**Kick-off: lifting headstock-tailstock welding positioner**

Shops that rebuild rail bogie frames and earth-mover structures still turn them by crane and weld many seams overhead. They need a headstock-tailstock welding positioner that raises the work, tilts it about the machine's long axis and turns it on a table. We expect to sell twelve a year.

**Work**
- 5,000 kg with its fixture, centre of mass 100 to 700 mm above the table and within 150 mm of its axis.
- Frames up to 3.4 m long, 2.0 m wide and 1.4 m high. They turn endlessly on the level table, tilt 180° either way lying lengthwise, and 90° either way lying crosswise.
- Table no higher than 800 mm for loading.
- Customers' fixtures fit two crossing rows of M12 holes at 40 mm pitch, ten each way from a 16 mm centre hole, each row 38° off the long axis.

**Duty**
- Moves between seams only: half a tilt turn in 60 s, half a table turn in 45 s, the full lift in 3 minutes.
- Forty tilts a day, 220 days a year, for twenty years.
- Weld return of 350 A, without harm to the machine.

**Site**
- Floor space 8.0 by 2.3 m; nothing fixed above 3.2 m, as the crane passes over; at most 9,000 kg.
- Flat 200 mm concrete slab, no pits or cable ducts.
- 400 V three-phase, 32 A, 9 kW of motors. Spatter and grinding dust: IP54. EN 60204-1 applies.
- Neither a power cut nor a worn lifting part may drop the load.

**Cost**
Works cost of €70,000 at this volume.

**Our means**
We are an ordinary heavy machine builder, with turning, welding, sheet work, large and small milling, cutting and painting. Foundries, forges, gear cutters, hardeners, grinders, moulders and the drive and control trade supply us.

## Design

**Hanging the table below the tilt axis**

The payload's centre can lie anywhere from 100 to 700 mm above the table. With the table face on the tilt axis, the high load alone asks 5,000 × 9.81 × 0.70 = 34 kN m. I drop the face 210 mm below the axis instead. The high load then sits 490 mm above the axis and the low one 110 mm below it.

The cradle and table weigh about 3,060 kg, with their centre some 300 mm below the axis, and give 9.0 kN m the other way. The high load, 150 mm off centre, needs √((24.0 − 9.0)² + 7.4²) = 16.7 kN m. The low one needs √((5.4 + 9.0)² + 7.4²) = 16.2 kN m. The two extremes balance, so this drop is near the best. With friction I size for 17 kN m.

The cradle is a box beam 790 mm wide and 260 mm deep, in S355. Over the 5,150 mm between bearings the payload bends it about 1.4 mm (FL³/48EI, I = 4.8 × 10⁸ mm⁴). Braced end plates carry it up to the axis. The braces leave a circle of 4,425 mm at the beam's top, and the frame's diagonal is 3,945 mm.

**How high the axis must go**

Crosswise, on the way to 90°, the frame reaches √(1,700² + 210²) = 1,713 mm below the axis. Lengthwise, its far corner sweeps √(1,000² + 1,190²) = 1,554 mm. Loading wants the table low. So the axis travels from 910 to 2,010 mm between limit switches, with fixed stops 10 mm beyond.

**Two standing screws**

Payload, cradle, table and carriages weigh about 9,030 kg, or 44 kN a column; sliding friction at full tilt brings that to an estimated 51 kN. An 80 mm hydraulic cylinder would lift this at 101 bar, but two of them need servo valves to stay level and lock valves to hold. I choose Tr60x9 screws in bronze nuts. Their 3° lead angle is below the friction angle of greased bronze on steel, about 6°, so it locks itself, and each motor has a brake.

A screw asks about 4.4 N m per kN, so 51 kN takes 224 N m of a bought 450 N m reducer. A 3 kW motor at 3,000 rpm through 60:1 gives 50 rpm and 7.5 mm/s.

Hung from the head plate, the screw would load that 15 mm plate in bending between the posts. So it stands on two tapered roller bearings in a foot on the base plate. With a 50 mm core and 2,430 mm between bearings, its buckling load would be about 107 kN, twice the load, but only the 1,970 mm below the nut is squeezed. The nut can shift sideways, so 3.03 takes the place of π in Euler's formula: 107 × (2,430 / 1,970 × 3.03 / π)² = 151 kN, nearly three times the load.

The carriage rests on the nut through a spherical washer, so the screw does not guide it. An unloaded safety nut follows 6 mm below. A switch reports when wear has closed that gap by a quarter pitch.

**Guides that stay open toward the work**

Each carriage runs between two welded posts. The cradle hangs 315 mm in front of the screw, so it tips the carriage with 39.5 × 0.315 = 12.4 kN m. Four rollers, 795 mm apart in height, take this at 7.8 kN each. The rigid head bearing adds the beam's own end moment. I estimate this at up to 25 kN m, or another 16 kN a roller at the head, which the load test must show.

Tilt torque goes sideways through the head carriage's eight cast-iron shoes: 17 / 0.565 = 30 kN at each level. They run on 450 HB tracks milled after welding.

The posts need a tie at mid-height. A closed ring would block the cradle, so the tie is a U-shaped hollow collar behind the carriage, with 15 mm S355 plates above and below. I estimate 233 MPa at its inside corners.

**One geared drive, used twice**

A slewing ring of 84 teeth and a 12-tooth pinion give 7:1. Driving that pinion directly would take a reducer of about 2,500 N m. A 6:1 spur stage in our own case brings the need down to 17,000 / (42 × 0.92) = 440 N m, within a bought 600 N m reducer of 115:1. Its 1.5 kW motor gives 4.8 N m, which becomes 20 kN m at the ring.

The table needs 5,000 × 9.81 × 0.15 = 7.4 kN m when tilted upright, about 8 with friction, so the same unit serves there, limited to 10 kN m. One drive design in two places spares a second set of gears and tooling.

The pinion is 148 mm across and passes the 165 mm pilot bore, so the drive comes out whole. The module 10 teeth carry 17 / 0.42 = 40 kN. Case-hardened 16MnCr5 suits the pinion; the bought ring's softer flanks have only a limited life.

**A tail that gives way**

A second drive at the tailstock could fight the first, so the tail only carries. Twenty degrees of warming lengthens the span by 1.2 mm. The tail ring therefore stands on sixteen rubber-metal bushes that give 3 mm. Each bears about 2.5 kN of its 4 kN.

**Power without floor ducts**

The tail's cables must cross through the cradle. Only 370 mm is free between the nut and the brace, and 180° over that is 486° per metre, too much for cable sold for 180 to 360. A slip ring in each front plate removes the twist. Flat cables hanging in the posts follow the lift.

Weld current leaves the table by a copper ring and two 300 A brushes, then runs through an insulated 70 mm² lead to a second ring at the tail, and so past every bearing.

**Plate, welded first and milled afterwards**

At twelve a year, patterns for large castings would not pay. Posts, carriages and cradle are mostly cut plate and flat bar. The plates that carry slewing rings start thick enough to be faced, and the portal mill cuts the seats of those in weldments after welding has pulled them. Covers are flat, folded or rolled sheet. Gears, shafts and the screws' foot housings are turned, and the gear cases are milled; gearmotors, bearings, screws and switchgear are bought.

**Erection and service**

The head column is anchored first. Each carriage comes in from above with its screw, then shoes and lift drive follow. The cradle is lowered onto landing pins and bolted, and the tail column is anchored last, so the cradle sets the span. Slip rings go in from behind. Worn nuts come off over the screw's foot end. The table drive is reached through a hatch under the beam.

**Check against the brief**

- Payload: met by calculation; tilt 17 of 20 kN m, table 8 of 10, lift 51 of 95 kN a screw.
- Frame size: met; crosswise it clears the floor by 297 mm on the way to 90°, but it cannot turn right over that way.
- Loading height: met, 700 of 800 mm.
- Fixture holes: met, each at least 32 mm deep. The copper ring's screws and the home switch's target sit in blind holes of their own under the table. In the customers' holes they would leave 15 mm of depth in the second hole of each arm and in the fifth hole of one arm. Held by the outer eight M12 alone, the load puts up to 27 kN on one. Full loads need the outer twenty, at most 15 kN each.
- Times: 50 of 60 s, 38 of 45 s and 147 of 180 s, before ramps; met.
- Life: missed, by the collar. Tilting both ways swings its corners by up to 2 × 233 = 466 MPa where good welds bear about 225, so its plates must be thickened to a fatigue sum before release. That sum has to take in the posts, as a stiffer collar draws more of the tilt torque. The ring's teeth see 176,000 tilts against an estimated 200,000; the other welds' fatigue is not calculated; that sum is due before release, and the welds are to be tested.
- Weld return: not yet shown for 350 A. The tail's plug box is rated 400 A, but the 70 mm² lead governs; its heating in the closed beam has to be worked out, and is to be tested.
- Space: met; 7,240 by 2,080 mm of 8,000 by 2,300, cabinet carrier included, and 2,830 of 3,200 mm high.
- Mass: met, about 8,100 kg by estimate; the second brakes and the thicker collar must stay within the 900 kg left.
- Slab: met for depth; anchors go 150 mm into its 200. Their pull and the columns' load on the slab are not shown, and have to be calculated for the buyer's grade of concrete.
- Supply: met; 9 kW of motors at 400 V, with a 25 A breaker behind the 32 A inlet.
- IP54 and EN 60204-1: to be tested on the built machine.
- Holding the load: met for the lift, by self-locking screws, brakes and safety nuts; missed for tilt, and for the table when upright. These are each held by a motor brake through a single gear train, and one broken tooth would let the load swing. Before release each needs a second brake that holds its ring without that gear train, against 17 kN m at the tilt ring and 8 kN m at the table's. Their kind, place and wiring have to be worked out, and the head's slip ring, whose ways are all taken, needs more of them for the table's brake.
- Cost: not costed, so the €70,000 stays open until suppliers' prices and our shop hours are added up. Welded plate, the repeated drive and bought reducers serve it; the second brakes add to it.
- Other weak spots: the collar's corners need strain gauges at first load, and the table motor runs to 3,900 of its 4,000 rpm.

The model does not yet have the thicker collar plates, the second brakes or the extra slip-ring ways.

design.py (build123d, millimetres) builds the pieces and their assembly, and ends with product, the parts list, where each made piece names the folder of its shop programs. Its other words: bodies: what moves as one, the first standing still; joins: how the copies of a body hold; joints: a tree, each at 0 in the pose drawn; stops: copies that meet at the end of a range; loops: pins that close a linkage; couples: gears, screws, belts and cables; cables: drawn only; order: each copy with the way it comes from, and how far; show: about six seconds of the product at work; stands: false if it is held, hung or bolted down; mounted: what a wall, door or bench holds; carries: the load of its use; yearly: how many are made in a year; spec: the ratings, loads, sizes and flows of such a product; drives: what moves each axis; tools: tool points with their payload; tolerances: datums, sizes and fits that matter, by piece. Part 1 of 5:

FILE: design.py
"""Three-axis headstock-tailstock welding positioner for 5,000 kg: two columns lift and tilt a cradle that carries a turntable."""
import math

from build123d import *


# Heights count from the shop floor, under the base plates. The product's z = 0 lies ANCHOR_DEPTH lower, at the anchors' tips
# A column has its own frame: the origin on the floor under its screw, +x toward the cradle.
COLUMN_X = 2890
AXIS_Z = 2000
LIFT_DOWN, LIFT_UP, OVERRUN = 1100, 20, 10  # to the stops; the limit switches trip OVERRUN before them
EDGE = 0.4  # cut edges that a hand meets are dressed by so much with a flap disc before blasting

# Base
BASE_T, BASE_W, BASE_BACK, BASE_FRONT = 35, 2080, 705, 955
ANCHOR_XS, ANCHOR_YS, ANCHOR_DEPTH = (-670, -325, 20, 490, 920), (-1000, -500, 0, 500, 1000), 150
ANCHORS = [(x, y) for x in ANCHOR_XS for y in ANCHOR_YS if x in ANCHOR_XS[::4] or y in ANCHOR_YS[::4]]
LEVELLERS = [(x, y) for x in (-595, 480, 850) for y in (-645, 645)]
GUSSET_T, GUSSET_H, GUSSET_TOE = 20, 325, 45
GUSSET_TIP_Y, REAR_GUSSET_TIP, FRONT_GUSSET_TIP, CORNER_GUSSET_X = 1035, 645, 295, -425
CAP_T, CAP_OUT, CAP_FRONT, CAP_BACK = 15, 495, 240, 435
CAP_Z = BASE_T + GUSSET_H

POST_Y, POST_D, POST_TOP = 310, 270, 2465
FLANGE_W, FLANGE_T, WEB_T = 120, 15, 10
POST_IN, POST_OUT, POST_H = POST_Y - FLANGE_W / 2, POST_Y + FLANGE_W / 2, POST_TOP - BASE_T
POST_X, WEB_W = POST_D / 2, POST_D - 2 * FLANGE_T
WEB_IN, WEB_OUT = POST_Y - WEB_T / 2, POST_Y + WEB_T / 2
TRACK_W, TRACK_T, TRACK_PROUD, REAR_TRACK_Z = 80, 20, 6, 385  # face and inner edge are milled on the welded column; the edge stands clear of the flange and its seam
TRACK_X, TRACK_IN = POST_X + TRACK_T, POST_IN - TRACK_PROUD
POST_CAP_T, LUG_OUT, LUG_HOLE = 15, 60, 26
HEAD_T = 15
HEAD_Z = POST_TOP + POST_CAP_T
HEAD_TOP = HEAD_Z + HEAD_T
HEAD_SCREWS = [(x, POST_Y + y) for x in (-75, 75) for y in (-30, 30)]
RISER_Y, RISER_D = 280, 40
STOP_X, STOP_T, STOP_FOOT = 70, 20, 55
FLAG_X, FLAG_Z, FLAG_W, FLAG_T = -60, 1585, 40, 20  # one flag on the carriage trips both limit switches, and keeps the cheek three ranges away from them
SWITCH_GAP, SWITCH_PITCH, SWITCH_SLOT = 4, 56, 12  # slotted ears set the trip points
SWITCH_SPOTS = [(FLAG_X, FLAG_Z - FLAG_W / 2 - LIFT_DOWN + OVERRUN), (FLAG_X, FLAG_Z + FLAG_W / 2 + LIFT_UP - OVERRUN)]
BOX_X, BOX_Z, BOX_W, BOX_H, BOX_EAR = -35, 1315, 150, 170, (-50, 97)  # terminal box inside the post
PLUG_Z, PLUG_L, PLUG_W, PLUG_CUT_OUT, PLUG_PITCH = 1300, 93, 43, (35, 82), (32, 103)  # panel housing of size 16B
CLIP_Z, CLIP_PITCH, TRUNK_D, TRUNK_OFF, EARTH_BOLT = 1150, 52, 22, 30, (80, 860)
BUTTON_Z, BUTTON_PITCH = 1200, 84  # stop button on the far post

# Collar
COLLAR_Z, COLLAR_H, COLLAR_OUT, COLLAR_BACK, COLLAR_END = 1435, 100, 525, 470, 65
COLLAR_T, COLLAR_R, COLLAR_END_R, COLLAR_IN_R, COLLAR_THROAT = 5, 105, 25, 25, 320
COLLAR_PLATE_T = 15  # top and bottom plate carry the tilt torque round the corners, from post to post
COLLAR_WALL_Z, COLLAR_WALL_H = COLLAR_Z + COLLAR_PLATE_T, COLLAR_H - 2 * COLLAR_PLATE_T
PAD_T, PAD_H, MOUNT_T, PAD_BOLTS = 20, 210, 15, [(x, z) for x in (-78, 78) for z in (-80, 80)]
COLLAR_IN, COLLAR_MID = POST_OUT + MOUNT_T, COLLAR_Z + COLLAR_H / 2

# Lift screw Tr60x9 (DIN 103), its bearings and nuts
SCREW_D, SCREW_LEAD, JOURNAL_D, STUB_D, ENCODER_SHAFT = 60, 9, 45, 35, 10
FOOT_D, FOOT_H, FOOT_PCD, FOOT_SKIRT, FOOT_SKIRT_D, FOOT_HOLE = 135, 55, 115, 32, 90, 94
FOOT_JOURNAL, FOOT_BEARING_D, FOOT_BEARING_H, FOOT_CUP_H = 40, 80, 32, 25  # two tapered roller bearings 33208, back to back, hold the screw both ways
FOOT_RIB, FOOT_RIB_D, LOCKNUT_H, END_SEAL_H = (21, 27), 66, 11, 7  # the cups bear on a rib between them
LID_T, LID_BOSS, LID_BORE, SEAL_LAND, SEAL_D, SEAL_H = 10, 22, 58, 50, 65, 8  # the nuts run off over the seal's land
LID_SPIGOT = FOOT_H - FOOT_RIB[1] - FOOT_CUP_H - 0.1  # keeps the upper cup in its seat
TOP_BEARING_D, TOP_BEARING_H, TOP_SHOULDER = 75, 16, 52  # ball bearing 6009-2RS; its outer ring floats, and takes no thrust
TOP_FLANGE_D, TOP_FLANGE_T, TOP_HUB_D, TOP_HUB_H, TOP_PCD, TOP_SEAT = 200, 10, 100, 20, 170, 10
LOCKNUT_Z, FOOT_SHOULDER = BASE_T + FOOT_RIB[0] - FOOT_BEARING_H, BASE_T + FOOT_RIB[1] + FOOT_BEARING_H
SCREW_Z, THREAD_Z, TOP_BEARING_Z = LOCKNUT_Z - LOCKNUT_H - 1, 130, HEAD_TOP - TOP_SEAT - 2
THREAD_TOP = TOP_BEARING_Z - 6
# The carriage stands on its nut through a spherical washer, so the nut tips and shifts with the screw; four shoulder screws keep it from turning
NUT_D, NUT_H, NUT_FLANGE_D, NUT_FLANGE_T, NUT_PCD, NUT_FLOAT = 105, 120, 185, 25, 152, 1.5
BALL_D, BALL_BORE, BALL_H, BALL_R, BALL_RECESS = 120, 66, 30, 95, 2
KEEPER_D, KEEPER_L, KEEPER_DISC = 16, 60, (31.5, 16.3)  # disc springs DIN 2093 C 31.5 under each head take the pull when the carriage is set down
KEEPER_PAD = KEEPER_L - BALL_H + BALL_RECESS - NUT_FLANGE_T
OIL_PORT_M, OIL_PORT_DEPTH, OIL_FITTING_H, OIL_LINE_D = 8, 9, 16, 6  # the oil line plugs into a fitting on the flange
OIL_WAY_Z, OIL_WAY_D, OIL_PLUG_M, OIL_PLUG_L = NUT_H - 15, 3.3, 4, 6  # a cross hole, plugged at the rim, leads from there to the thread
SAFETY_H, WEAR_GAP, NUT_PIN_L, NUT_PIN_PCD, NUT_PIN_DEPTH = 63, 6, 70, 82, 15  # the two nuts come as a pair, threaded at this gap
NUT_PLAY = NUT_PIN_L - WEAR_GAP - SAFETY_H

# Lift gearmotor (helical-bevel, 450 N m), encoder and hood
LIFT_RATIO, LIFT_MOTOR_Y, LIFT_MOTOR_D, MOTOR_L = 60, -80, 156, 265
LIFT_CASE_X, LIFT_CASE_Y, LIFT_NECK, LIFT_CASE_H, LIFT_MOTOR_X = 90, (-125, 90), 35, 125, -105
LIFT_Z = HEAD_TOP + TOP_FLANGE_T
LIFT_TOP = LIFT_Z + LIFT_NECK + LIFT_CASE_H
LIFT_WHEEL_Z, LIFT_WHEEL_D, LIFT_RIBS = LIFT_NECK + 65, 116, 8
LIFT_KEY, LIFT_KEY_Z = (10, 8, 100, 5), LIFT_Z + 95  # DIN 6885: width, height, length, depth in the shaft
BRIDGE_T, BRIDGE_H, BRIDGE_W, BRIDGE_SPAN, BRIDGE_FOOT, BRIDGE_SCREW = 3, 60, 60, 48, 80, 68
ENCODER_PILOT, ENCODER_PCD = 36, 48  # 58 mm clamping flange
HOOD_T, HOOD_H, HOOD_LAP, HOOD_LIP = 2, 185, 20, 20
HOOD_X, HOOD_W, HOOD_Y = LIFT_CASE_X + 1 + HOOD_T, LIFT_CASE_Y[1] - LIFT_CASE_Y[0], sum(LIFT_CASE_Y) / 2
HOOD_SCREWS = [(side * (HOOD_X - 11), z) for side in (-1, 1) for z in (32, 100, 168)]
HOOD_BOLTS, HOOD_GROMMET, HOOD_WINDOW = [(-62, 10), (62, 10)], (60, 45), (-72, 45)

# Carriage
CHEEK_T, CHEEK_IN, CHEEK_FRONT, CHEEK_BACK, CHEEK_WAIST = 20, 215, 260, 266, 195
CHEEK_OUT, CHEEK_TOP, CHEEK_BOTTOM = CHEEK_IN + CHEEK_T, HEAD_Z - LIFT_UP, 1525
ROLLER_D, ROLLER_W, ROLLER_HUB_W, ROLLER_HUB_D, ROLLER_Y = 90, 30, 32, 55, 294  # yoke track roller NUTR4090
AXLE_D, AXLE_JOURNAL = 60, 40
AXLES = [(-TRACK_X - ROLLER_D / 2, 2380), (TRACK_X + ROLLER_D / 2, 1585)]
AXLE_SHOULDER, AXLE_END, AXLE_CAP_Y = ROLLER_Y - ROLLER_HUB_W / 2, ROLLER_Y + ROLLER_HUB_W / 2 - 0.5, ROLLER_Y + ROLLER_HUB_W / 2 + 1
AXLE_CAP_T, AXLE_CAP_FLOOR, AXLE_CAP_PITCH = 22, 9, 44
COVER_T, COVER_W, COVER_H, COVER_FRONT = 2, 98, 124, 42
COVER_DEPTH = AXLE_CAP_Y + AXLE_CAP_T - CHEEK_OUT - 1
SHOE_ZS, SHOE_X, SHOE_W, SHOE_H, SHOE_LIP = (1705, 2270), 142.5, 55, 80, 22
SHOE_PLAY, LIP_PLAY, SHIM_T, SHOE_HOLE = 0.3, 0.8, 1.5, 12  # the shim sets the face's play and the wide screw holes the lip's
SHOE_FACE = TRACK_IN - CHEEK_IN + SHIM_T - SHOE_PLAY
GREASE_WAY, GREASE_GROOVE, NIPPLE_M, NIPPLE_HOLE = (POST_X + TRACK_T / 2 - SHOE_X, 0), (6, 56, 1), 8, 22
SHOE_FLANGE, SHOE_FLANGE_H, SHOE_FLANGE_T, SHOE_SCREWS = (-72.5, 37.5), 140, 20, [(0, -56), (0, 56), (-52, 0)]
SEAT_Z, SEAT_T, SEAT_BACK, SEAT_HOLE, OIL_HOLE, OIL_HOLE_D = 2045, 35, 125, (-90, 175), (-80, 0), 14  # nut seat
SEAT_BORE, SEAT_SPOT_D, SEAT_SPOT, SEAT_TOOLING = 72, 180, 3, [(x, y) for x in (-40, 80) for y in (-130, 130)]
CLAMP, CLAMP_HOLES, LEAD_D, SEAT_CLAMP_X, BEAM_CLAMP_X = (76, 64, 25), [(15, -10), (-15, 10)], 16, 185, 60  # cable clamps
BALL_Z = SEAT_Z + SEAT_SPOT - BALL_H
NUT_FLANGE_Z, NUT_Z = BALL_Z + BALL_RECESS - NUT_FLANGE_T, BALL_Z + BALL_RECESS - NUT_H
SAFETY_Z = NUT_Z - WEAR_GAP - SAFETY_H
# The wear switch hangs on the load nut and looks up at the safety nut. It is screwed up until it switches on a feeler of a quarter pitch, and so lets go at that wear
WEAR_Y, WEAR_LEG_Y, WEAR_T, WEAR_SCREWS, SENSOR_RANGE, SENSOR_GAP, SENSOR_L = 44, 62, 3, [(-14, 80), (14, 80)], 4, 2, 90
WEAR_SWITCH_Z, WEAR_DROP = SAFETY_Z - SENSOR_RANGE + SCREW_LEAD / 4, NUT_FLANGE_Z - SAFETY_Z + 35
POST_DEVICE_D = WEB_IN - CHEEK_OUT - FLAG_T - SWITCH_GAP
BACK_T, BACK_W, BACK_BOTTOM, BACK_STEP, BACK_TOP, BACK_X, BACK_SCREWS = 4, 420, 1830, 2100, 2250, 203, (-150, 0, 150)
JUNCTION_Y, LUBRICATOR_Y, BACK_BOX_Z, BACK_BOX_PITCH = 143, -60, 2170, 90
# Flat travelling cables hang in the posts' channels; a box with a clamp reaches through the cheek to take each
LOOP_X, LOOP_Y, WELD_LOOP_Y, LOOP_T, LOOP_BOTTOM, MAIN_CABLE_Z = 100, 275, 265, 12, 1090, 2160
LOOP_BOX, LOOP_BOX_AT, LOOP_BOX_PITCH, LOOP_BOX_REACH, SOCKET_REACH, SOCKET_AT = (60, 70), (80, 2396), 92, 82, 64, (-80, 1270)
TILT_CABLE = (215, 2345)
# Slit rubber bushes where cables pass through plate, in holes that pass their plugs: hole, bore and length
BUSHES = {"Riser bush": (RISER_D, 34, HEAD_T), "Motor cable bush": (32, 12, CHEEK_T), "Sensor cable bush": (20, 5, SEAT_T), "Trunk bush": (34, TRUNK_D, 5)}
FRONT_T, FRONT_R, EAR_OUT, EAR_H, BORE_D = 25, 438, 610, 260, 100
FRONT_X = CHEEK_FRONT + FRONT_T
TOOLING_HOLES = [(x, y) for x in (-100, 100) for y in (-200, 200)]  # set the welded carriage up for milling
RIB_T, RIB_Z, RIB_DEPTH, RIB_OUT = 15, 1935, 90, 400

# Slewing rings and their drives, measured from the plate that carries the inner ring
MODULE, RING_TEETH, PINION_TEETH, SHIFT, BACKLASH, HOB_TIP = 10, 84, 12, 0.4, 0.3, 0.25  # shift of both pinions and the hob's corner radius, in modules
PINION_X, PINION_ANGLE = 484, 15  # the tilt pinion stands this far above the level
RING_GAP, RING_SEAT, RING_STEP = 60, 3, 5
RING_BORE, RING_RACE, RING_PILOT, TAIL_RING_D, INNER_PCD, OUTER_PCD = 615, 715, 800, 815, 660, 775
INNER_SCREWS, OUTER_SCREWS, TABLE_SCREW_ANGLES = 12, 44, [q + a for q in (45, 135, 225, 315) for a in (-10, 10)]
RING_NIPPLE, ACCESS_M, ACCESS_ANGLE = (0, INNER_PCD / 2), 24, 112.5  # each ring's hidden screws turn past a plugged hole, where a key reaches them
# The tail ring stands on rubber-metal bushes. They give 3 along the axis and half a degree, so heat and misalignment load neither ring
FLOAT_BUSHES, FLOAT_D, FLOAT_GAP = 16, 40, 4
# A spur stage in a case of its own lies between gearmotor and pinion. Its frame: z = 0 on its seat, the pinion shaft at the origin, the input shaft on +x
STAGE_MODULE, WHEEL_TEETH, INPUT_TEETH, STAGE_BACKLASH = 4, 72, 12, 0.1
INPUT_X, INPUT_ANGLES = STAGE_MODULE * (WHEEL_TEETH + INPUT_TEETH) / 2, {"tilt": 225, "table": 165}
DRIVE_PILOT, PILOT_PLAY, PILOT_LEAD, DRIVE_PCD, DRIVE_PAD, DRIVE_SPOT = 165, 0.03, 1, 200, 228, 3  # the pilot, H7/g6, takes the tooth force; the pinion passes through its bore, so a drive comes out as a whole
DRIVE_SEAT_T = FRONT_T - DRIVE_SPOT
CASE_R, CASE_POCKET_R, LOBE_R, LOBE_POCKET_R, CASE_SCREW_R, CASE_DOWELS, CASE_DOWEL = 168, 149, 80, 50, 157, [(140, -92), (140, 92)], (10, 24)
LID_TOP, CASE_TOP, CASE_FLOOR, CASE_BACK, BOSS_TOP = -5, -25, -73, -100, DRIVE_SEAT_T - 1
WHEEL_FACE, WHEEL_HUB, HEX_AF, HEX_TOP = (-72, -26), 88, 60, -17
# Cylindrical roller bearings: bore, outside, width, and the z of the back face
STAGE_BEARINGS = {"Pinion bearing": ("NJ216", 80, 140, 26, HEX_TOP), "Wheel bearing": ("NJ211", 55, 100, 21, CASE_FLOOR - 21),
                  "Input nose bearing": ("NJ206", 30, 62, 16, CASE_TOP), "Input bearing": ("NJ208", 40, 80, 18, CASE_FLOOR - 18)}
FRONT_BEARING, BACK_BEARING, NOSE_BEARING, INPUT_BEARING = [size[1:] for size in STAGE_BEARINGS.values()]
END_PLAY = 0.5  # three outer rings sit so much deeper than their inner rings, so that no shaft is pinched between the ribs
OUTER_SHIFT = {"Pinion bearing": 0, "Wheel bearing": -END_PLAY, "Input nose bearing": END_PLAY, "Input bearing": -END_PLAY}
WHEEL_SEAT = BACK_BEARING[1] + 0.02  # H7: the wheel bearing is pressed onto its shaft on the bench, and its outer ring slides into the blind seat
COLLAR_D, COLLAR_FILLET, PINION_SEAL_D, PINION_SEAL_H = 100, 2, 120, 10
PINION_SHOULDER, PINION_Z, PINION_W = HEX_TOP + FRONT_BEARING[2], DRIVE_SEAT_T + 2, 51
DRIVE_RATIO, DRIVE_DEPTH, DRIVE_MOTOR_D, DRIVE_MOTOR_AT, DRIVE_TURNS = 115, 166, 130, (-25, 105, -85), {"tilt": PINION_ANGLE, "table": 90}
FLANGE_D, FLANGE_PCD, FLANGE_SPIGOT, SPIGOT_PLAY, FLANGE_RECESS, DRIVE_FLANGE_T = 160, 130, 110, 0.6, 4, 20  # the gearmotor's B14 flange; it finds its centre on the shaft
SHAFT_D, DRIVE_KEY, DRIVE_KEY_Z = INPUT_BEARING[0], (12, 8, 110, 5), CASE_BACK - 70
SHAFT_END, SHAFT_CAP_D, SHAFT_CAP_T = CASE_BACK - DRIVE_DEPTH, 62, 8
GUARD_T, GUARD_R, GUARD_LEG, GUARD_H, GUARD_LID_T, GUARD_FOOT, GUARD_FOOT_T = 3, 84, 56, 55, 2, 26, 3
GUARD_SCREWS, GUARD_NIPPLE = [(GUARD_R + 16, 0), (0, GUARD_R + 16), (0, -GUARD_R - 16)], (-15, GUARD_R + GUARD_T, 28)
BAND_T, BAND_GAP, BAND_NOTCH, BAND_SCREWS = 2, 11.8, 18.5, [22.5 + 45 * k for k in range(8)]
RIM_R, BAND_LAND = FRONT_R - 1.5, 14  # the band bears on a land at each screw
BAND_EDGE = 0.3  # the strip's edges are dressed by so much
BAND_FROM, BAND_TO, TAIL_BAND_TO, BAND_CLEAR = 1 - FRONT_T, RING_GAP - 3, RING_GAP - 5, FRONT_R + BAND_T + 2
FLOOR_BORE, FLOOR_LUG_R, FLOOR_LUG_ANGLES = 760, 453, (-45, 0, 45, 135, 225)  # the table's band stands on a floor that closes it beside the beam
EARTH_D, EARTH_BORE, EARTH_T, BRUSH_R, BRUSH_PITCH, BRUSH_HOLE, HOME_R, HOME_M = 260, 130, 10, 112, 64, 32, 220, 12  # the home target stands midway between two of the customers' holes
# A slip ring in each front plate's bore takes power and signals across the tilt axis. Its lengths count from the plate's back
SLIP_D, SLIP_L, SLIP_FLANGE_D, SLIP_FLATS, SLIP_FLANGE_T, SLIP_SPIGOT_H, SLIP_PLAY, SLIP_PCD, SLIP_ANGLES = 86, 112, 144, 60, 5, 4, 0.3, 124, (-18, 18, 162, 198)
SLIP_DRUM_D, SLIP_DRUM_L, SLIP_SHAFT_D, SLIP_DISC_D, SLIP_END = 50, 100, 40, 84, 120
DRIVER_D, DRIVER_R, DRIVER_L, DRIVER_NOSE, DRIVER_SLOT = 10, 35, 20, 3, (10.4, 46)  # the rotor's pin slides in a slot of the end plate (width, top), so the tail ring stays free to float
# Weld current crosses the tail's tilt axis on a second earth ring, which a disc and four bushes insulate from the faceplate
INSULATOR_D, INSULATOR_BORE, INSULATOR_PLAY, INSULATOR_HOLES, EARTH_SOCKET_L = 280, 110, 0.4, (14.5, 31), 39
EARTH_BUSH_M, EARTH_BUSH_L, EARTH_BUSH_SEAT, EARTH_COLLAR_D, EARTH_COLLAR_T = 10, 16, 8, 22, 3

# Cradle
FACE_R, FACE_T, FACE_DROP, END_T, END_W, END_TOP = 440, 40, 575, 30, 850, 150
FACE_X = FRONT_X + RING_GAP
END_X = FACE_X + FACE_T
BOLT_Y, BOLT_TOP, BOLT_PITCH = 370, 115, 155
END_BOLTS = [(BOLT_Y * (k / 2.5 - 1), BOLT_TOP) for k in range(6)] + [(y, BOLT_TOP - BOLT_PITCH * k) for y in (-BOLT_Y, BOLT_Y) for k in (1, 2, 3, 4)]
END_DOWELS = [(-BOLT_Y, -428), (BOLT_Y, -428)]
CABLE_WAY = (0, -60, 80, 160, 30)  # through the end plate into the brace
LANDING_PINS, LANDING_OUT = [(-200, -540), (200, -540)], 25  # the lowered cradle rests on these until it is bolted
BEAM_TOP, BEAM_H, BEAM_W, BEAM_T, BEAM_WEB_T, BEAM_WEB_Y = 1695, 260, 790, 20, 15, 295
BEAM_END, BEAM_BOTTOM = COLUMN_X - END_X - END_T, BEAM_TOP - BEAM_H
BEAM_INSIDE = BEAM_H - 2 * BEAM_T
DECK_L, DECK_T = 1400, FRONT_T  # the thicker plate under the table
DIAPHRAGM_T, DIAPHRAGM_XS, BEAM_RIB_X = 10, (280, 1200, 2205), 2205
EDGE_HOLE_XS, EDGE_HOLE_Y = [755 + 280 * k for k in range(6)], 375
HATCH_X, HATCH_L, HATCH_W, HATCH_LAP, HATCH_T, HATCH_FRAME_T = -670, 740, 400, 35, 3, 40
HATCH_SCREWS = [(x * (HATCH_L + HATCH_LAP) / 2, y * (HATCH_W + HATCH_LAP) / 2) for x in (-1, 0, 1) for y in (-1, 0, 1) if x or y]
# Hand holes in the bottom flange reach the brushes, and at each end the plug box, the cable clamp and, through the top flange, the brace
HAND_X, HAND_L, HAND_W, HAND_LAP, BRACE_HOLE = 135, 180, 320, 25, (115, 150, 170, 140)
HAND_XS = (HAND_X - BEAM_END, 0, BEAM_END - HAND_X)
HAND_SCREWS = [(x * (HAND_L + HAND_LAP) / 2, y * (HAND_W - HAND_LAP) / 2) for x in (-1, 1) for y in (-1, 0, 1)]
PLUG_BOX, PLUG_BOX_X, PLUG_BOX_PITCH, BEAM_CABLE_Z = (80, 100, 110), 190, 118, 1590
BONDING_STUDS = [(-255, -378), (35, -378)]
BRACE_RUN, BRACE_RISE, BRACE_T, BRACE_W, BRACE_SNIPE = 250, 375, 15, 610, 20
BRACE_L, BRACE_ANGLE = math.hypot(BRACE_RUN, BRACE_RISE), math.degrees(math.atan2(BRACE_RISE, BRACE_RUN))
TABLE_W, TABLE_T, TABLE_CLIP, TABLE_CENTRE = 1100, 35, 80, 16
ROW_ANGLE, ROW_PITCH, ROW_HOLES, ROW_M = 38, 40, 10, 12
ROW_ANGLES = (ROW_ANGLE, 180 - ROW_ANGLE, 180 + ROW_ANGLE, -ROW_ANGLE)
TABLE_Z = BEAM_TOP + RING_GAP
LABEL_L, LABEL_H, LABEL_T, POST_LABEL_Z, BEAM_LABEL_Z = 450, 130, 1, 2045, 1550

# Cabinet; its own frame has the origin in the middle of its back, +y up and +z toward the door
CABINET_W, CABINET_D, CABINET_T, DOOR_D, CABINET_AT = 600, 190, 1.5, 20, (-418, -663, 828)  # 100 clear of the lowered gearmotor
CARRIER_T, CARRIER_BEND, CARRIER_X, CARRIER_LIP, CARRIER_FOOT, CARRIER_DROP = 5, 8, (-335, 300), 32, 70, 350
ARM_XS, ARM_T, ARM_ROOT, ARM_TIP, ARM_BOLT_Y = (-410, -160), 20, 385, 645, 620  # two arms on the foot cap carry the cabinet
ARM_H = CABINET_AT[2] - CARRIER_DROP - CAP_Z - CAP_T
STAY_Z, STAY_BOLTS, STAY_X, STAY_END, STAY_HOLE = 960, [(-50, 1020), (85, 1020)], (-70, 105), (-330, -250), (0, -362)  # and a stay ties its top to the post
CABINET_LUGS, CABINET_SCREWS, LOCKS = [(-314, -275), (-314, 275)], [(265, -255), (265, 255)], [(-262, -232), (-262, 232)]
WASHER_T = 1  # bonded seals close the two bolt holes in the back wall
HINGE_X, HINGE_Z, HINGE_Y = 305, 186, 215
PANEL_T, PANEL_W, PANEL_Y, PANEL_Z, PANEL_SCREWS = 2.5, 480, (-220, 275), 20, [(x, y) for x in (-227, 227) for y in (-205, 262)]
PANEL_TOP = PANEL_Z + PANEL_T
INVERTER_XS, INVERTER_Y, INVERTER_PITCH = (-165, -55, 55, 165), 175, 168
RAIL_L, RAIL_AT, SHORT_RAIL_L, SHORT_RAIL_AT, RAIL_END = 470, (0, -5), 230, (115, -150), 8
GLAND_AT, RESISTOR, RESISTOR_AT, RESISTOR_PITCH, RESISTOR_HOLE = (170, -250), (60, 265, 30), (-55, 65), 285, (-55, 281)
MAINS_STUD, EARTH_STUD, STRAP_STUD, DOOR_STUD, EARTH_BOSS, GASKET_T, GASKET_GAP = (-268, -225), (272, -205), (262, 20), (255, -120), 12, 4, 2.8
DOOR_STUD_Z = CABINET_D + DOOR_D - EARTH_BOSS
FAN_X, OUTLET_Y, VENT_W, SIDE_Z = 65, 190, 125, 95
# The controls stand at the cabinet's outer edge, in the back wall, and the sockets point down; all are far from what moves
CONTROL_X, CONTROL_YS, CONTROL_M = -268, {"Cabinet stop button": 200, "Reset button": 125, "Isolator": 45}, 22
SOCKET_Z, PENDANT_X, PENDANT_M, INLET_X, INLET_HOLES = 75, -60, 25, -150, [(x, y) for x in (-30, 30) for y in (-30, 30)]
WINDER_Y, WINDER_W, WINDER_H, WINDER_ARM_L, WINDER_ARM_ZS, WINDER_HORN = -775, 30, 610, 80, (385, 625), 55

# Screws: clearance hole, coarse pitch, and the heads of ISO 4762, ISO 4017 and ISO 7380
CLEAR = {3: 3.4, 4: 4.5, 5: 5.5, 6: 6.6, 8: 9, 10: 11, 12: 13.5, 16: 17.5, 20: 22}
PITCH = {3: 0.5, 4: 0.7, 5: 0.8, 6: 1, 8: 1.25, 10: 1.5, 12: 1.75, 16: 2, 20: 2.5}
CAP_HEAD = {3: 5.5, 4: 7, 5: 8.5, 6: 10, 8: 13, 10: 16, 12: 18, 16: 24}
HEX_HEAD = {8: (13, 5.3), 10: (16, 6.4), 16: (24, 10), 20: (30, 12.5)}
BUTTON_HEAD = {4: (7.6, 2.2), 6: (10.5, 3.3)}
SUNK_12, CLINCH = 26.9, {4: (5.4, 7.9), 5: (6.4, 8.7)}  # countersink for M12; hole and body of self-clinching nuts
TAP_MOUTH = {10: 11, 12: 13, 16: 17}  # countersink of the tapped holes that stay open
UP = (Align.CENTER, Align.CENTER, Align.MIN)
CENTRE, SIDES = [(0, 0)], (-1, 1)

# Turned pieces: outside steps and bores, each as (diameter, from, to)
FOOT_STEPS = ([(FOOT_SKIRT_D, -FOOT_SKIRT, 0), (FOOT_D, 0, FOOT_H)],
              [(FOOT_BEARING_D - 0.04, -FOOT_SKIRT, FOOT_RIB[0]), (FOOT_RIB_D, *FOOT_RIB), (FOOT_BEARING_D - 0.04, FOOT_RIB[1], FOOT_H)])
LID_STEPS = ([(FOOT_BEARING_D - 0.1, -LID_SPIGOT, 0), (FOOT_D, 0, LID_T), (FOOT_BEARING_D, LID_T, LID_BOSS)],
             [(75, -LID_SPIGOT, 6), (LID_BORE, 6, LID_BOSS - SEAL_H), (SEAL_D, LID_BOSS - SEAL_H, LID_BOSS)])
TOP_FLANGE_STEPS = [(TOP_HUB_D - 0.1, -TOP_HUB_H, 0), (TOP_FLANGE_D, 0, TOP_FLANGE_T)], [(TOP_BEARING_D + 0.02, -TOP_HUB_H, TOP_FLANGE_T)]
NUT_STEPS = [(NUT_D, 0, NUT_H - NUT_FLANGE_T), (NUT_FLANGE_D, NUT_H - NUT_FLANGE_T, NUT_H)], [(SCREW_D, 0, NUT_H - BALL_RECESS), (BALL_D + 0.2, NUT_H - BALL_RECESS, NUT_H)]
SAFETY_STEPS = [(NUT_D, 0, SAFETY_H)], [(SCREW_D, 0, SAFETY_H)]
AXLE_END_STEPS = [(ROLLER_HUB_D, AXLE_SHOULDER - 1, AXLE_SHOULDER), (AXLE_JOURNAL, AXLE_SHOULDER, AXLE_END)]
AXLE_STEPS = [(d, -z1, -z0) for d, z0, z1 in AXLE_END_STEPS[::-1]] + [(AXLE_D, 1 - AXLE_SHOULDER, AXLE_SHOULDER - 1)] + AXLE_END_STEPS, []
AXLE_CAP_STEPS = [(ROLLER_HUB_D, -1, 0), (AXLE_D, 0, AXLE_CAP_T)], []
PINION_TIP, WHEEL_TIP, INPUT_TIP = MODULE * (PINION_TEETH + 2 + 2 * SHIFT), STAGE_MODULE * (WHEEL_TEETH + 2 - 2 * SHIFT), STAGE_MODULE * (INPUT_TEETH + 2 + 2 * SHIFT)
PINION_STEPS = [(BACK_BEARING[0] + 0.02, BACK_BEARING[3] + 0.5, CASE_FLOOR), (68, CASE_FLOOR, HEX_TOP), (FRONT_BEARING[0] + 0.02, HEX_TOP, PINION_SHOULDER),
                (COLLAR_D, PINION_SHOULDER, PINION_Z), (PINION_TIP, PINION_Z, PINION_Z + PINION_W)], []
WHEEL_STEPS = [(WHEEL_HUB, CASE_FLOOR, WHEEL_FACE[0]), (WHEEL_TIP, *WHEEL_FACE), (WHEEL_HUB, WHEEL_FACE[1], HEX_TOP)], [(HEX_AF - 1, CASE_FLOOR, HEX_TOP)]
INPUT_STEPS = [(SHAFT_D - 0.02, SHAFT_END + 2, CASE_FLOOR), (INPUT_TIP, CASE_FLOOR, CASE_TOP - 1), (39, CASE_TOP - 1, CASE_TOP), (NOSE_BEARING[0] + 0.02, CASE_TOP, CASE_TOP + NOSE_BEARING[2] - 0.5)], []
SHAFT_CAP_STEPS = [(SHAFT_CAP_D, 0, SHAFT_CAP_T)], []


def polar(r, angle):
    return r * math.cos(math.radians(angle)), r * math.sin(math.radians(angle))


def circle_of(pcd, count, start=0):
    return [polar(pcd / 2, start + 360 * k / count) for k in range(count)]


def pair(pitch, x=0, y=0):
    """Two points, one above the other, about (x, y)."""
    return [(x, y - pitch / 2), (x, y + pitch / 2)]


def shifted(points, dx=0, dy=0):
    return [(x + dx, y + dy) for x, y in points]


def upright(x, y, z, heading=0, t=0):
    """A plate stood on edge, its x along the heading and its y upward; with t it is centred on that thickness."""
    return Pos(x, y, z) * Rot(0, 0, heading) * Rot(90, 0, 0) * Pos(0, 0, -t / 2)


def facing(x, y, z, way, across=None):
    """A place whose z points along way."""
    return Plane((x, y, z), x_dir=across or ((0, 1, 0) if way[0] else (1, 0, 0)), z_dir=way).location


OVER = Rot(180, 0, 0)
OIL_PLUG = facing(-NUT_FLANGE_D / 2, 0, OIL_WAY_Z, (-1, 0, 0))
FOOT_SCREWS, TOP_SCREWS, NUT_SCREWS, NUT_PINS = circle_of(FOOT_PCD, 6), circle_of(TOP_PCD, 8, 22.5), circle_of(NUT_PCD, 4, 45), circle_of(NUT_PIN_PCD, 2)
INNER_HOLES, OUTER_HOLES = circle_of(INNER_PCD, INNER_SCREWS, 180 / INNER_SCREWS), circle_of(OUTER_PCD, OUTER_SCREWS, 180 / OUTER_SCREWS)
FLOAT_HOLES, RING_ACCESS, TABLE_ACCESS = circle_of(INNER_PCD, FLOAT_BUSHES, 180 / FLOAT_BUSHES), polar(OUTER_PCD / 2, ACCESS_ANGLE), polar(INNER_PCD / 2, 90 - 180 / INNER_SCREWS)
TABLE_SCREWS = [polar(OUTER_PCD / 2, a) for a in TABLE_SCREW_ANGLES]
DRIVE_HOLES, ENCODER_SCREWS = circle_of(DRIVE_PCD, 12), circle_of(ENCODER_PCD, 3)
DRIVE_SCREWS = circle_of(DRIVE_PCD, 12, 15)[2:10]  # those that ring and faceplate leave in reach
INPUT_AT, CASE_SCREWS = [(INPUT_X, 0)], [polar(CASE_SCREW_R, a) for a in range(60, 301, 40)]
FLANGE_HOLES, FLANGE_SCREWS = circle_of(FLANGE_PCD, 8, 30), shifted([polar(FLANGE_PCD / 2, a) for a in range(-90, 91, 45)], INPUT_X)
FLOOR_SCREWS = [polar(FLOOR_LUG_R, a) for a in FLOOR_LUG_ANGLES]
ROW_SPOTS = [polar(ROW_PITCH * k, a) for a in ROW_ANGLES for k in range(1, ROW_HOLES + 1)]
EARTH_SCREWS, HOME, TILT_HOME = [polar(2 * ROW_PITCH, a) for a in (60, 120, 240, 300)], polar(HOME_R, ROW_ANGLE), polar(HOME_R, ROW_ANGLE + PINION_ANGLE)
BRUSHES = pair(2 * BRUSH_R)
BRUSH_SCREWS = [p for x, y in BRUSHES for p in pair(BRUSH_PITCH, x, y)]
TILT_BRUSHES, TILT_BRUSH_SCREWS, EARTH_SOCKET = [(y, x) for x, y in BRUSHES], [(y, x) for x, y in BRUSH_SCREWS], (0, -2 * ROW_PITCH)
SLIP_SCREWS, HEAD_SLIP_SCREWS = [[polar(SLIP_PCD / 2, a + turn) for a in SLIP_ANGLES] for turn in (0, PINION_ANGLE)]
GUARD_HOLES = [(-PINION_X - x, y) for x, y in GUARD_SCREWS]
BOX_SCREWS = [(BOX_X + BOX_EAR[0], BOX_Z + side * BOX_EAR[1]) for side in SIDES]
SWITCH_SCREWS = [(x + side * SWITCH_PITCH / 2, z) for x, z in SWITCH_SPOTS for side in SIDES]
PLUG_EARS, CLIP_EARS = [p for side in SIDES for p in pair(PLUG_PITCH[1], side * PLUG_PITCH[0] / 2)], [(side * CLIP_PITCH / 2, 0) for side in SIDES]
BACK_BOX_SCREWS = pair(BACK_BOX_PITCH, JUNCTION_Y, BACK_BOX_Z) + pair(BACK_BOX_PITCH, LUBRICATOR_Y, BACK_BOX_Z)
INLET = facing(INLET_X, -CABINET_W / 2, SOCKET_Z, (0, -1, 0))
FITTINGS = {**{name: (facing(CONTROL_X, y, 0, (0, 0, -1)), CONTROL_M) for name, y in CONTROL_YS.items()}, "Pendant socket": (facing(PENDANT_X, -CABINET_W / 2, SOCKET_Z, (0, -1, 0)), PENDANT_M)}
VENTS = [facing(FAN_X, -CABINET_W / 2, SIDE_Z, (0, -1, 0)), facing(CABINET_W / 2, OUTLET_Y, SIDE_Z, (1, 0, 0))]
INVERTER_SCREWS = [p for x in INVERTER_XS for p in pair(INVERTER_PITCH, x, INVERTER_Y)]
RAIL_SCREWS = [(x + side * (length / 2 - RAIL_END), y) for (x, y), length in ((RAIL_AT, RAIL_L), (SHORT_RAIL_AT, SHORT_RAIL_L)) for side in SIDES]


# ---- Features and sketches that many pieces share

def rounds(points, d, z0, z1, mode=Mode.ADD):
    with Locations(*[(x, y, z0) for x, y in points]):
        Cylinder(d / 2, z1 - z0, align=UP, mode=mode)


def holes(points, d, z0, z1):
    rounds(points, d, z0, z1, Mode.SUBTRACT)


def blind_taps(points, m, depth):
    """Tapped holes that go down from z = 0 and are drilled three pitches deeper."""
    holes(points, m, -depth, 0)
    holes(points, m - PITCH[m], -depth - 3 * PITCH[m], 0)


def countersinks(points, z, d=SUNK_12):
    """At 90 degrees; for ISO 10642 M12, if no diameter is given."""
    with Locations(*[(x, y, z - d / 2) for x, y in points]):
        Cone(0, d / 2, d / 2, align=UP, mode=Mode.SUBTRACT)


def lead_in(point, d, z, way=1):
    """A 1 mm chamfer at the mouth of a bore that opens toward way."""
    with Locations(facing(*point, z - way, (0, 0, way))):
        Cone(d / 2, d / 2 + 1, 1, align=UP, mode=Mode.SUBTRACT)


def block(x0, x1, y0, y1, z0, z1, mode=Mode.ADD):
    with Locations(((x0 + x1) / 2, (y0 + y1) / 2, (z0 + z1) / 2)):
        Box(abs(x1 - x0), abs(y1 - y0), abs(z1 - z0), mode=mode)


def outline(corners):
    """A sketch through corners (x, y), or (x, y, radius) where one is rounded."""
    with BuildSketch(mode=Mode.PRIVATE) as sketch:
        Polygon(*[c[:2] for c in corners], align=None)
        for c in corners:
            if len(c) > 2 and c[2]:
                fillet(sketch.vertices().sort_by_distance((c[0], c[1], 0))[0], c[2])
    return sketch.sketch


def oblong(x, y, w, h, r=0):
    return outline([(x - w / 2, y - h / 2, r), (x + w / 2, y - h / 2, r), (x + w / 2, y + h / 2, r), (x - w / 2, y + h / 2, r)])


def raise_(sketch, z0, z1, mode=Mode.ADD):
    extrude(Pos(0, 0, z0) * sketch, z1 - z0, dir=(0, 0, 1), mode=mode)


def window(x, y, w, h, r, z0, z1):
    raise_(oblong(x, y, w, h, r), z0, z1, Mode.SUBTRACT)


def dress(plate):
    """Chamfers the outline and the windows of a flat plate, on both of its faces."""
    chamfer(plate.edges().filter_by(Plane.XY), EDGE)


def dress_folded(sheet, t, edge):
    """Chamfers a folded sheet where its cut faces meet its two skins; edge is 0 for the sheet as it leaves the brake."""
    cut = sheet.faces().filter_by(lambda face: 2 * face.area < t * face.outer_wire().length)
    skin = (sheet.faces() - cut).edges()
    if edge:
        chamfer([e for e in cut.edges() if e in skin], edge)


def six_sided(flats):
    return outline(circle_of(flats / math.cos(math.radians(30)), 6))


def hexagon(flats, z0, z1, mode=Mode.ADD):
    raise_(six_sided(flats), z0, z1, mode)


def folded(path, t):
    """The section of sheet t thick that lies to the left of path; each bend is (x, y, inside radius)."""
    points = [Vector(*p[:2]) for p in path]
    lefts = [Vector(0, 0, 1).cross(b - a).normalized() for a, b in zip(points, points[1:])]
    near, far = [], []
    for p, corner, a, b in zip(points, path, lefts[:1] + lefts, lefts + lefts[-1:]):
        q, r, to_left = p + (a + b) * (t / (1 + a.dot(b))), corner[2] if len(corner) > 2 else 0, a.cross(b).Z > 0
        near.append((p.X, p.Y, r and r + t * to_left))
        far.append((q.X, q.Y, r and r + t * (not to_left)))
    return outline(near + far[::-1])


def contour(steps, edge=0.5, fillets=()):
    """The half section (r, z) of a turned piece, with every outside corner chamfered; fillets gives inside corners as (diameter, z, radius)."""
    outside, bores = steps
    bottom, top = outside[0][1], outside[-1][2]
    inside = [(d / 2, z) for d, z0, z1 in bores[::-1] for z in (z1, z0)]
    if not bores:
        inside = [(0, top), (0, bottom)]
    elif bores[-1][2] < top:
        inside = [(0, top), (0, bores[-1][2])] + inside
    elif bores[0][1] > bottom:
        inside += [(0, bores[0][1]), (0, bottom)]
    ring, points = [Vector(d / 2, z) for d, z0, z1 in outside for z in (z0, z1)] + [Vector(*p) for p in inside], []
    for a, p, b in zip(ring[-1:] + ring, ring, ring[1:] + ring[:1]):
        sharp = p.X > 0 and (p - a).cross(b - p).Z > 0
        points += [p + (a - p).normalized() * edge, p + (b - p).normalized() * edge] if sharp else [p]
    return [(p.X, p.Y, *[r for d, z, r in fillets if (p - Vector(d / 2, z)).length < 0.001]) for p in points]


def spin(points, mode=Mode.ADD):
    revolve(Plane.XZ * outline(points), Axis.Z, mode=mode)

def teeth(module, count, shift, backlash):
    """The outline of a hobbed 20 degree spur gear, with a tooth on +x."""
    pitch, angle, corner, step = module * count / 2, math.radians(20), HOB_TIP * module, 360 / count
    tip, deep = pitch + (1 + shift) * module, (1.25 - shift) * module - corner
    aside = math.pi * module / 4 + backlash / 2 - (1.25 * module - corner) * math.tan(angle) - corner / math.cos(angle)
    thickness, involute = module * (math.pi / 2 + 2 * shift * math.tan(angle)) - backlash, lambda a: math.tan(a) - a

    def root_point(slope):
        """What the hob's corner leaves, as radius and angle from the tooth's middle."""
        roll = deep / math.tan(slope)
        x, y = roll + corner * math.cos(slope), pitch - deep - corner * math.sin(slope)
        return math.hypot(x, y), step / 2 - math.degrees(math.atan2(x, y) - (roll - aside) / pitch)

    def flank_point(r):
        return r, math.degrees(thickness / (2 * pitch) + involute(angle) - involute(math.acos(pitch * math.cos(angle) / r)))

    few, edges = count < 30, []
    root = [root_point(math.radians(a)) for a in ((90, 70, 52, 38, 28, 20) if few else (90, 45, 20))]
    flank = root[-1:] + [flank_point(root[-1][0] + (tip - root[-1][0]) * f) for f in ((0.04, 0.14, 0.3, 0.5, 0.75, 1) if few else (0.5, 1))]
    for mid in [step * k for k in range(count)]:
        for points in [[Vector(*polar(r, mid + side * a)) for r, a in curve] for curve in (root, flank) for side in SIDES]:
            edges.append(Edge.make_spline(points) if few else Edge.make_three_point_arc(*points))
        edges.append(Edge.make_three_point_arc(*[polar(tip, mid + side * flank[-1][1]) for side in (-1, 0, 1)]))
        edges.append(Edge.make_three_point_arc(*[polar(root[0][0], mid + a) for a in (root[0][1], step / 2, step - root[0][1])]))
    return Face(Wire(edges))


def cut_teeth(module, count, shift, backlash, z0, z1):
    gaps = Face(Wire.make_circle(module * (count / 2 + 2))) - teeth(module, count, shift, backlash)
    raise_(gaps, z0, z1, Mode.SUBTRACT)


def pinion_gap(inset=0):
    """One gap of the slewing pinion, on +x, as arcs through three points: in along one involute, round the full root, and out along the other; with inset, so far inside the gap."""
    angle, pitch = math.radians(20), MODULE * PINION_TEETH / 2
    base, thickness = pitch * math.cos(angle), MODULE * (math.pi / 2 + 2 * SHIFT * math.tan(angle)) - BACKLASH
    half, last = math.pi / PINION_TEETH - thickness / (2 * pitch) - math.tan(angle) + angle, math.sqrt((PINION_TIP / 2 + 2) ** 2 / base ** 2 - 1)
    flank = []
    for roll in [last * k / 6 for k in range(7)]:
        (x, y), (dx, dy) = polar(base, math.degrees(half + roll)), polar(base * roll + inset, math.degrees(half + roll) - 90)
        flank.append((x + dx, y + dy))
    points = flank[::-1] + [(base / math.cos(half) - base * math.tan(half) + inset, 0)] + [(x, -y) for x, y in flank]
    return [points[k:k + 3] for k in range(0, len(points) - 1, 2)]


def keyseat(key, d, z):
    """The seat of a DIN 6885 key, on the +x side of a shaft."""
    width, height, length, depth = key
    extrude(Plane.YZ.offset(d / 2 - depth) * oblong(0, z, width, length, width / 2 - 0.01), depth + 1, dir=(1, 0, 0), mode=Mode.SUBTRACT)


# ---- Column

def make_base_plate():
    with BuildPart() as p:
        raise_(oblong((BASE_FRONT - BASE_BACK) / 2, 0, BASE_FRONT + BASE_BACK, BASE_W, 5), 0, BASE_T)
        holes(CENTRE, FOOT_HOLE, 0, BASE_T)
        dress(p)
        holes(ANCHORS, 18, 0, BASE_T)
        holes(LEVELLERS, 16, 0, BASE_T)
        countersinks(LEVELLERS, BASE_T, TAP_MOUTH[16])
        holes(FOOT_SCREWS, 10, 0, BASE_T)
        with Locations(Rot(180, 0, 0)):
            countersinks(FOOT_SCREWS, 0, TAP_MOUTH[10])
    return p.part


def make_post_flange():
    with BuildPart() as p:
        Box(FLANGE_T, FLANGE_W, POST_H, align=UP)
    return p.part


def make_front_track():
    with BuildPart() as p:
        Box(TRACK_T, TRACK_W, POST_H, align=UP)
        dress(p)
    return p.part


def make_rear_track():
    with BuildPart() as p:
        Box(TRACK_T, TRACK_W, POST_TOP - REAR_TRACK_Z, align=UP)
        dress(p)
    return p.part


def web(*drillings, opening=None):
    """A post's web; each drilling is a diameter and its places (x, height above the floor), and an opening is a place, a width and a height."""
    with BuildPart() as p:
        raise_(oblong(0, POST_H / 2, WEB_W, POST_H), 0, WEB_T)
        for d, points in drillings:
            holes(shifted(points, 0, -BASE_T), d, 0, WEB_T)
        if opening:
            x, z, w, h = opening
            window(x, z - BASE_T, w, h, 3, 0, WEB_T)
    return p.part


def make_far_web():
    return web((6, pair(BUTTON_PITCH, 0, BUTTON_Z)), (20, [(0, BUTTON_Z)]))


def make_tail_far_web():
    return web((6, pair(BUTTON_PITCH, 0, BUTTON_Z) + pair(LOOP_BOX_PITCH, *SOCKET_AT)), (20, [(0, BUTTON_Z)]), opening=(*SOCKET_AT, LOOP_BOX[0] + 2, LOOP_BOX[1] + 2))


def make_tail_web():
    return web((6, BOX_SCREWS + SWITCH_SCREWS))


def make_head_web():
    return web((4, shifted(PLUG_EARS, 0, PLUG_Z)), (6, BOX_SCREWS + SWITCH_SCREWS + shifted(CLIP_EARS, 0, CLIP_Z)), (10, [EARTH_BOLT, *STAY_BOLTS]), opening=(0, PLUG_Z, *PLUG_CUT_OUT))


def gusset(foot, top, toe):
    with BuildPart() as p:
        raise_(outline([(0, 0), (foot, 0), (foot, toe), (top, GUSSET_H), (0, GUSSET_H)]), 0, GUSSET_T)
        dress(p)
    return p.part


def make_side_gusset():
    return gusset(GUSSET_TIP_Y - POST_OUT, CAP_OUT - POST_OUT, GUSSET_TOE)


def make_corner_gusset():
    return gusset(GUSSET_TIP_Y - POST_Y - GUSSET_T / 2, CAP_OUT - POST_Y - GUSSET_T / 2, GUSSET_TOE)


def make_rear_gusset():
    return gusset(REAR_GUSSET_TIP - POST_X, CAP_BACK - POST_X, GUSSET_TOE)


def make_front_gusset():
    return gusset(FRONT_GUSSET_TIP - POST_X, CAP_FRONT - POST_X, 20)


def make_foot_cap():
    flange, channel, rear, front = POST_X + 1, WEB_W / 2 - 1, POST_Y - GUSSET_T / 2, POST_OUT - GUSSET_T
    with BuildPart() as p:
        raise_(outline([(CAP_FRONT, front), (CAP_FRONT, CAP_OUT, 70), (-CAP_BACK, CAP_OUT), (-CAP_BACK, rear), (-flange, rear), (-flange, POST_OUT + 1), (-channel, POST_OUT + 1),
                        (-channel, WEB_OUT + 1), (channel, WEB_OUT + 1), (channel, POST_OUT + 1), (flange, POST_OUT + 1), (flange, front)]), 0, CAP_T)
        dress(p)
    return p.part


def make_post_cap():
    """Closes a post; its bulge is the lifting lug."""
    half = FLANGE_W / 2
    with BuildPart() as p:
        with BuildSketch():
            with BuildLine():
                Polyline((-POST_X, half), (-POST_X, -half), (POST_X, -half), (POST_X, half))
                ThreePointArc((POST_X, half), (0, half + LUG_OUT), (-POST_X, half))
            make_face()
        extrude(amount=POST_CAP_T)
        dress(p)
        holes([(0, half + LUG_OUT / 2 - 3)], LUG_HOLE, 0, POST_CAP_T)
        holes(shifted(HEAD_SCREWS, 0, -POST_Y), 12, 0, POST_CAP_T)
        window(0, -half, RISER_D + 10, 2 * (RISER_Y - POST_IN) + RISER_D, 10, 0, POST_CAP_T)  # cable notch
        window(0, -half, FLAG_W + 10 - 2 * FLAG_X, 2 * (WEB_IN - POST_DEVICE_D - POST_IN), 4, 0, POST_CAP_T)  # passes the flag
    return p.part


def make_stop_block():
    """Stands on the base plate against the web, and takes the lowered cheek."""
    reach, top = WEB_IN - CHEEK_IN, CHEEK_BOTTOM - LIFT_DOWN - BASE_T
    with BuildPart() as p:
        raise_(outline([(0, 0), (STOP_FOOT, 0), (reach, top - 60), (reach, top), (0, top)]), 0, STOP_T)
    return p.part


def make_collar_pad():
    with BuildPart() as p:
        raise_(oblong(0, 0, WEB_W, PAD_H), 0, PAD_T)
        holes(PAD_BOLTS, 16, 0, PAD_T)
    return p.part


def make_collar_mount():
    with BuildPart() as p:
        raise_(oblong(0, 0, WEB_W, PAD_H, 10), 0, MOUNT_T)
        dress(p)
        holes(PAD_BOLTS, CLEAR[16], 0, MOUNT_T)
    return p.part


def collar_rim(less=0):
    half = [(COLLAR_END, COLLAR_IN), (COLLAR_END, COLLAR_OUT, COLLAR_END_R - less), (-COLLAR_BACK, COLLAR_OUT, COLLAR_R - less)]
    return half + [(x, -y, *r) for x, y, *r in half[::-1]]


def make_collar_plate():
    with BuildPart() as p:
        raise_(outline(collar_rim() + [(-COLLAR_THROAT, side * COLLAR_IN, COLLAR_IN_R) for side in SIDES]), 0, COLLAR_PLATE_T)
        dress(p)
    return p.part


def make_collar_outer_wall():
    with BuildPart() as p:
        raise_(folded(collar_rim(COLLAR_T), COLLAR_T), 0, COLLAR_WALL_H)
    return p.part


def make_collar_inner_wall():
    end = COLLAR_END - COLLAR_T - 0.5
    with BuildPart() as p:
        raise_(folded([(end, -COLLAR_IN), (-COLLAR_THROAT, -COLLAR_IN, COLLAR_IN_R), (-COLLAR_THROAT, COLLAR_IN, COLLAR_IN_R), (end, COLLAR_IN)], COLLAR_T), 0, COLLAR_WALL_H)
        with Locations(facing(-COLLAR_THROAT, 0, 20, (1, 0, 0))):
            holes(CENTRE, 6, -COLLAR_T, 0)  # vent
    return p.part


def make_head_plate():
    screws = [(x, side * y) for x, y in HEAD_SCREWS for side in SIDES]
    with BuildPart() as p:
        raise_(oblong(0, 0, POST_D, 2 * POST_OUT, 2), 0, HEAD_T)
        dress(p)
        holes(CENTRE, TOP_HUB_D, 0, HEAD_T)
        lead_in((0, 0), TOP_HUB_D, HEAD_T)
        holes(TOP_SCREWS, CLEAR[10], 0, HEAD_T)
        holes([(0, RISER_Y)], RISER_D, 0, HEAD_T)
        holes(screws, CLEAR[12], 0, HEAD_T)
        countersinks(screws, HEAD_T)
    return p.part


def make_foot_housing():
    with BuildPart() as p:
        spin(contour(FOOT_STEPS))
        holes(FOOT_SCREWS, CLEAR[10], 0, FOOT_H)
    return p.part


def make_foot_lid():
    with BuildPart() as p:
        spin(contour(LID_STEPS))
        holes(FOOT_SCREWS, CLEAR[10], 0, LID_T)
    return p.part


def make_bearing_flange():
    with BuildPart() as p:
        spin(contour(TOP_FLANGE_STEPS, 1))
        holes(TOP_SCREWS, CLEAR[10], 0, TOP_FLANGE_T)
    return p.part


def make_encoder_bridge():
    half = [(BRIDGE_FOOT, 0), (BRIDGE_SPAN, 0, BRIDGE_T), (BRIDGE_SPAN, BRIDGE_H - BRIDGE_T, BRIDGE_T)]
    with BuildPart() as p:
        extrude(Plane.XZ * folded([(-x, z, *r) for x, z, *r in half] + half[::-1], BRIDGE_T), BRIDGE_W / 2, both=True)
        holes(CENTRE, ENCODER_PILOT + 0.3, 0, BRIDGE_H)
        holes(ENCODER_SCREWS, CLEAR[3], 0, BRIDGE_H)
        holes([(-BRIDGE_SCREW, 0), (BRIDGE_SCREW, 0)], CLEAR[6], 0, BRIDGE_T)
    return p.part


def hood_wall(side, opening):
    """The lips and holes of the hood's wall on that side of x."""
    t, half = HOOD_T, HOOD_W / 2
    lips = folded([(HOOD_X - HOOD_LIP, -half), (HOOD_X, -half, t), (HOOD_X, half, t), (HOOD_X - HOOD_LIP, half)], t)
    raise_(Rot(0, 0, 90 - 90 * side) * lips, HOOD_LAP + 1, HOOD_H - 3 * t)
    with Locations(upright(0, 0, 0)):
        holes([(x, z) for x, z in HOOD_SCREWS if x * side > 0], CLINCH[4][0], -half, half)
    extrude(Plane.YZ * Pos(-HOOD_Y, 0) * opening, HOOD_X, both=True, mode=Mode.SUBTRACT)


def make_hood(edge=EDGE):
    """Top and back in one."""
    with BuildPart() as p:
        extrude(Plane.XZ * folded([(HOOD_X, HOOD_H), (-HOOD_X, HOOD_H, HOOD_T), (-HOOD_X, 0)], HOOD_T), HOOD_W / 2 - 2 * HOOD_T, both=True)
        dress_folded(p, HOOD_T, edge)
        hood_wall(-1, Pos(*HOOD_GROMMET) * Face(Wire.make_circle(8)))
    return p.part


def make_hood_front(edge=EDGE):
    # Welded on, as the whole hood is too deep for the press brake
    with BuildPart() as p:
        block(HOOD_X - HOOD_T, HOOD_X, 2 * HOOD_T - HOOD_W / 2, HOOD_W / 2 - 2 * HOOD_T, 0, HOOD_H - HOOD_T)
        dress_folded(p, HOOD_T, edge)
        hood_wall(1, oblong(*HOOD_WINDOW, 30, 30, 3))
    return p.part


def make_hood_side():
    with BuildPart() as p:
        raise_(oblong(0, HOOD_H / 2, 2 * HOOD_X, HOOD_H, 4), 0, HOOD_T)
        dress(p)
        holes(HOOD_SCREWS, CLEAR[4], 0, HOOD_T)
        holes(HOOD_BOLTS, CLEAR[8], 0, HOOD_T)
    return p.part


# ---- Carriage

def cheek(*drillings, loop=False):
    """Drawn about the tilt axis; each drilling is a diameter and its places (x, height above the floor)."""
    corners = [(0, CHEEK_BOTTOM, 60), (CHEEK_FRONT, CHEEK_BOTTOM), (CHEEK_FRONT, 2380), (166, CHEEK_TOP, 60), (-CHEEK_BACK, CHEEK_TOP, 66), (-CHEEK_BACK, 2115, 40), (-CHEEK_WAIST, 2040, 40), (-CHEEK_WAIST, 1620, 40)]
    with BuildPart() as p:
        raise_(outline([(x, z - AXIS_Z, *r) for x, z, *r in corners]), 0, CHEEK_T)
        dress(p)
        holes(shifted(AXLES, 0, -AXIS_Z), AXLE_D + 0.4, 0, CHEEK_T)
        for side in SIDES:
            for z in SHOE_ZS:
                window(side * SHOE_X, z - AXIS_Z, SHOE_W + 3, SHOE_H + 1, 5, 0, CHEEK_T)
                holes([(side * (SHOE_X + x), z + y - AXIS_Z) for x, y in SHOE_SCREWS], 10, 0, CHEEK_T)
        for d, points in drillings:
            holes(shifted(points, 0, -AXIS_Z), d, 0, CHEEK_T)
        if loop:
            x, z = LOOP_BOX_AT
            window(x, z - AXIS_Z, LOOP_BOX[0] + 2, LOOP_BOX[1] + 2, 3, 0, CHEEK_T)
            holes(pair(LOOP_BOX_PITCH, x, z - AXIS_Z), 6, 0, CHEEK_T)
    return p.part


def make_cheek():
    return cheek()


def make_head_cheek():
    return cheek((BUSHES["Motor cable bush"][0], [TILT_CABLE]), loop=True)


def make_tail_cheek():
    return cheek(loop=True)


def make_switch_flag():
    with BuildPart() as p:
        raise_(oblong(0, 0, FLAG_W, FLAG_W, 2), 0, FLAG_T)
    return p.part


def make_nut_seat():
    with BuildPart() as p:
        raise_(oblong((CHEEK_FRONT - SEAT_BACK) / 2, 0, CHEEK_FRONT + SEAT_BACK, 2 * CHEEK_IN), 0, SEAT_T)
        holes(CENTRE, SEAT_BORE, 0, SEAT_T)
        holes(CENTRE, SEAT_SPOT_D, 0, SEAT_SPOT)
        holes(NUT_SCREWS, 12, 0, SEAT_T)
        holes([OIL_HOLE], OIL_HOLE_D, 0, SEAT_T)
        holes(SEAT_TOOLING, CLEAR[8], 0, SEAT_T)
        holes([SEAT_HOLE], BUSHES["Sensor cable bush"][0], 0, SEAT_T)
        window(SEAT_CLAMP_X, 0, *CLAMP, 0, SEAT_T)
        with Locations(facing(-SEAT_BACK, 0, SEAT_T / 2, (-1, 0, 0))):
            blind_taps([(y, 0) for y in BACK_SCREWS], 8, 16)
    return p.part
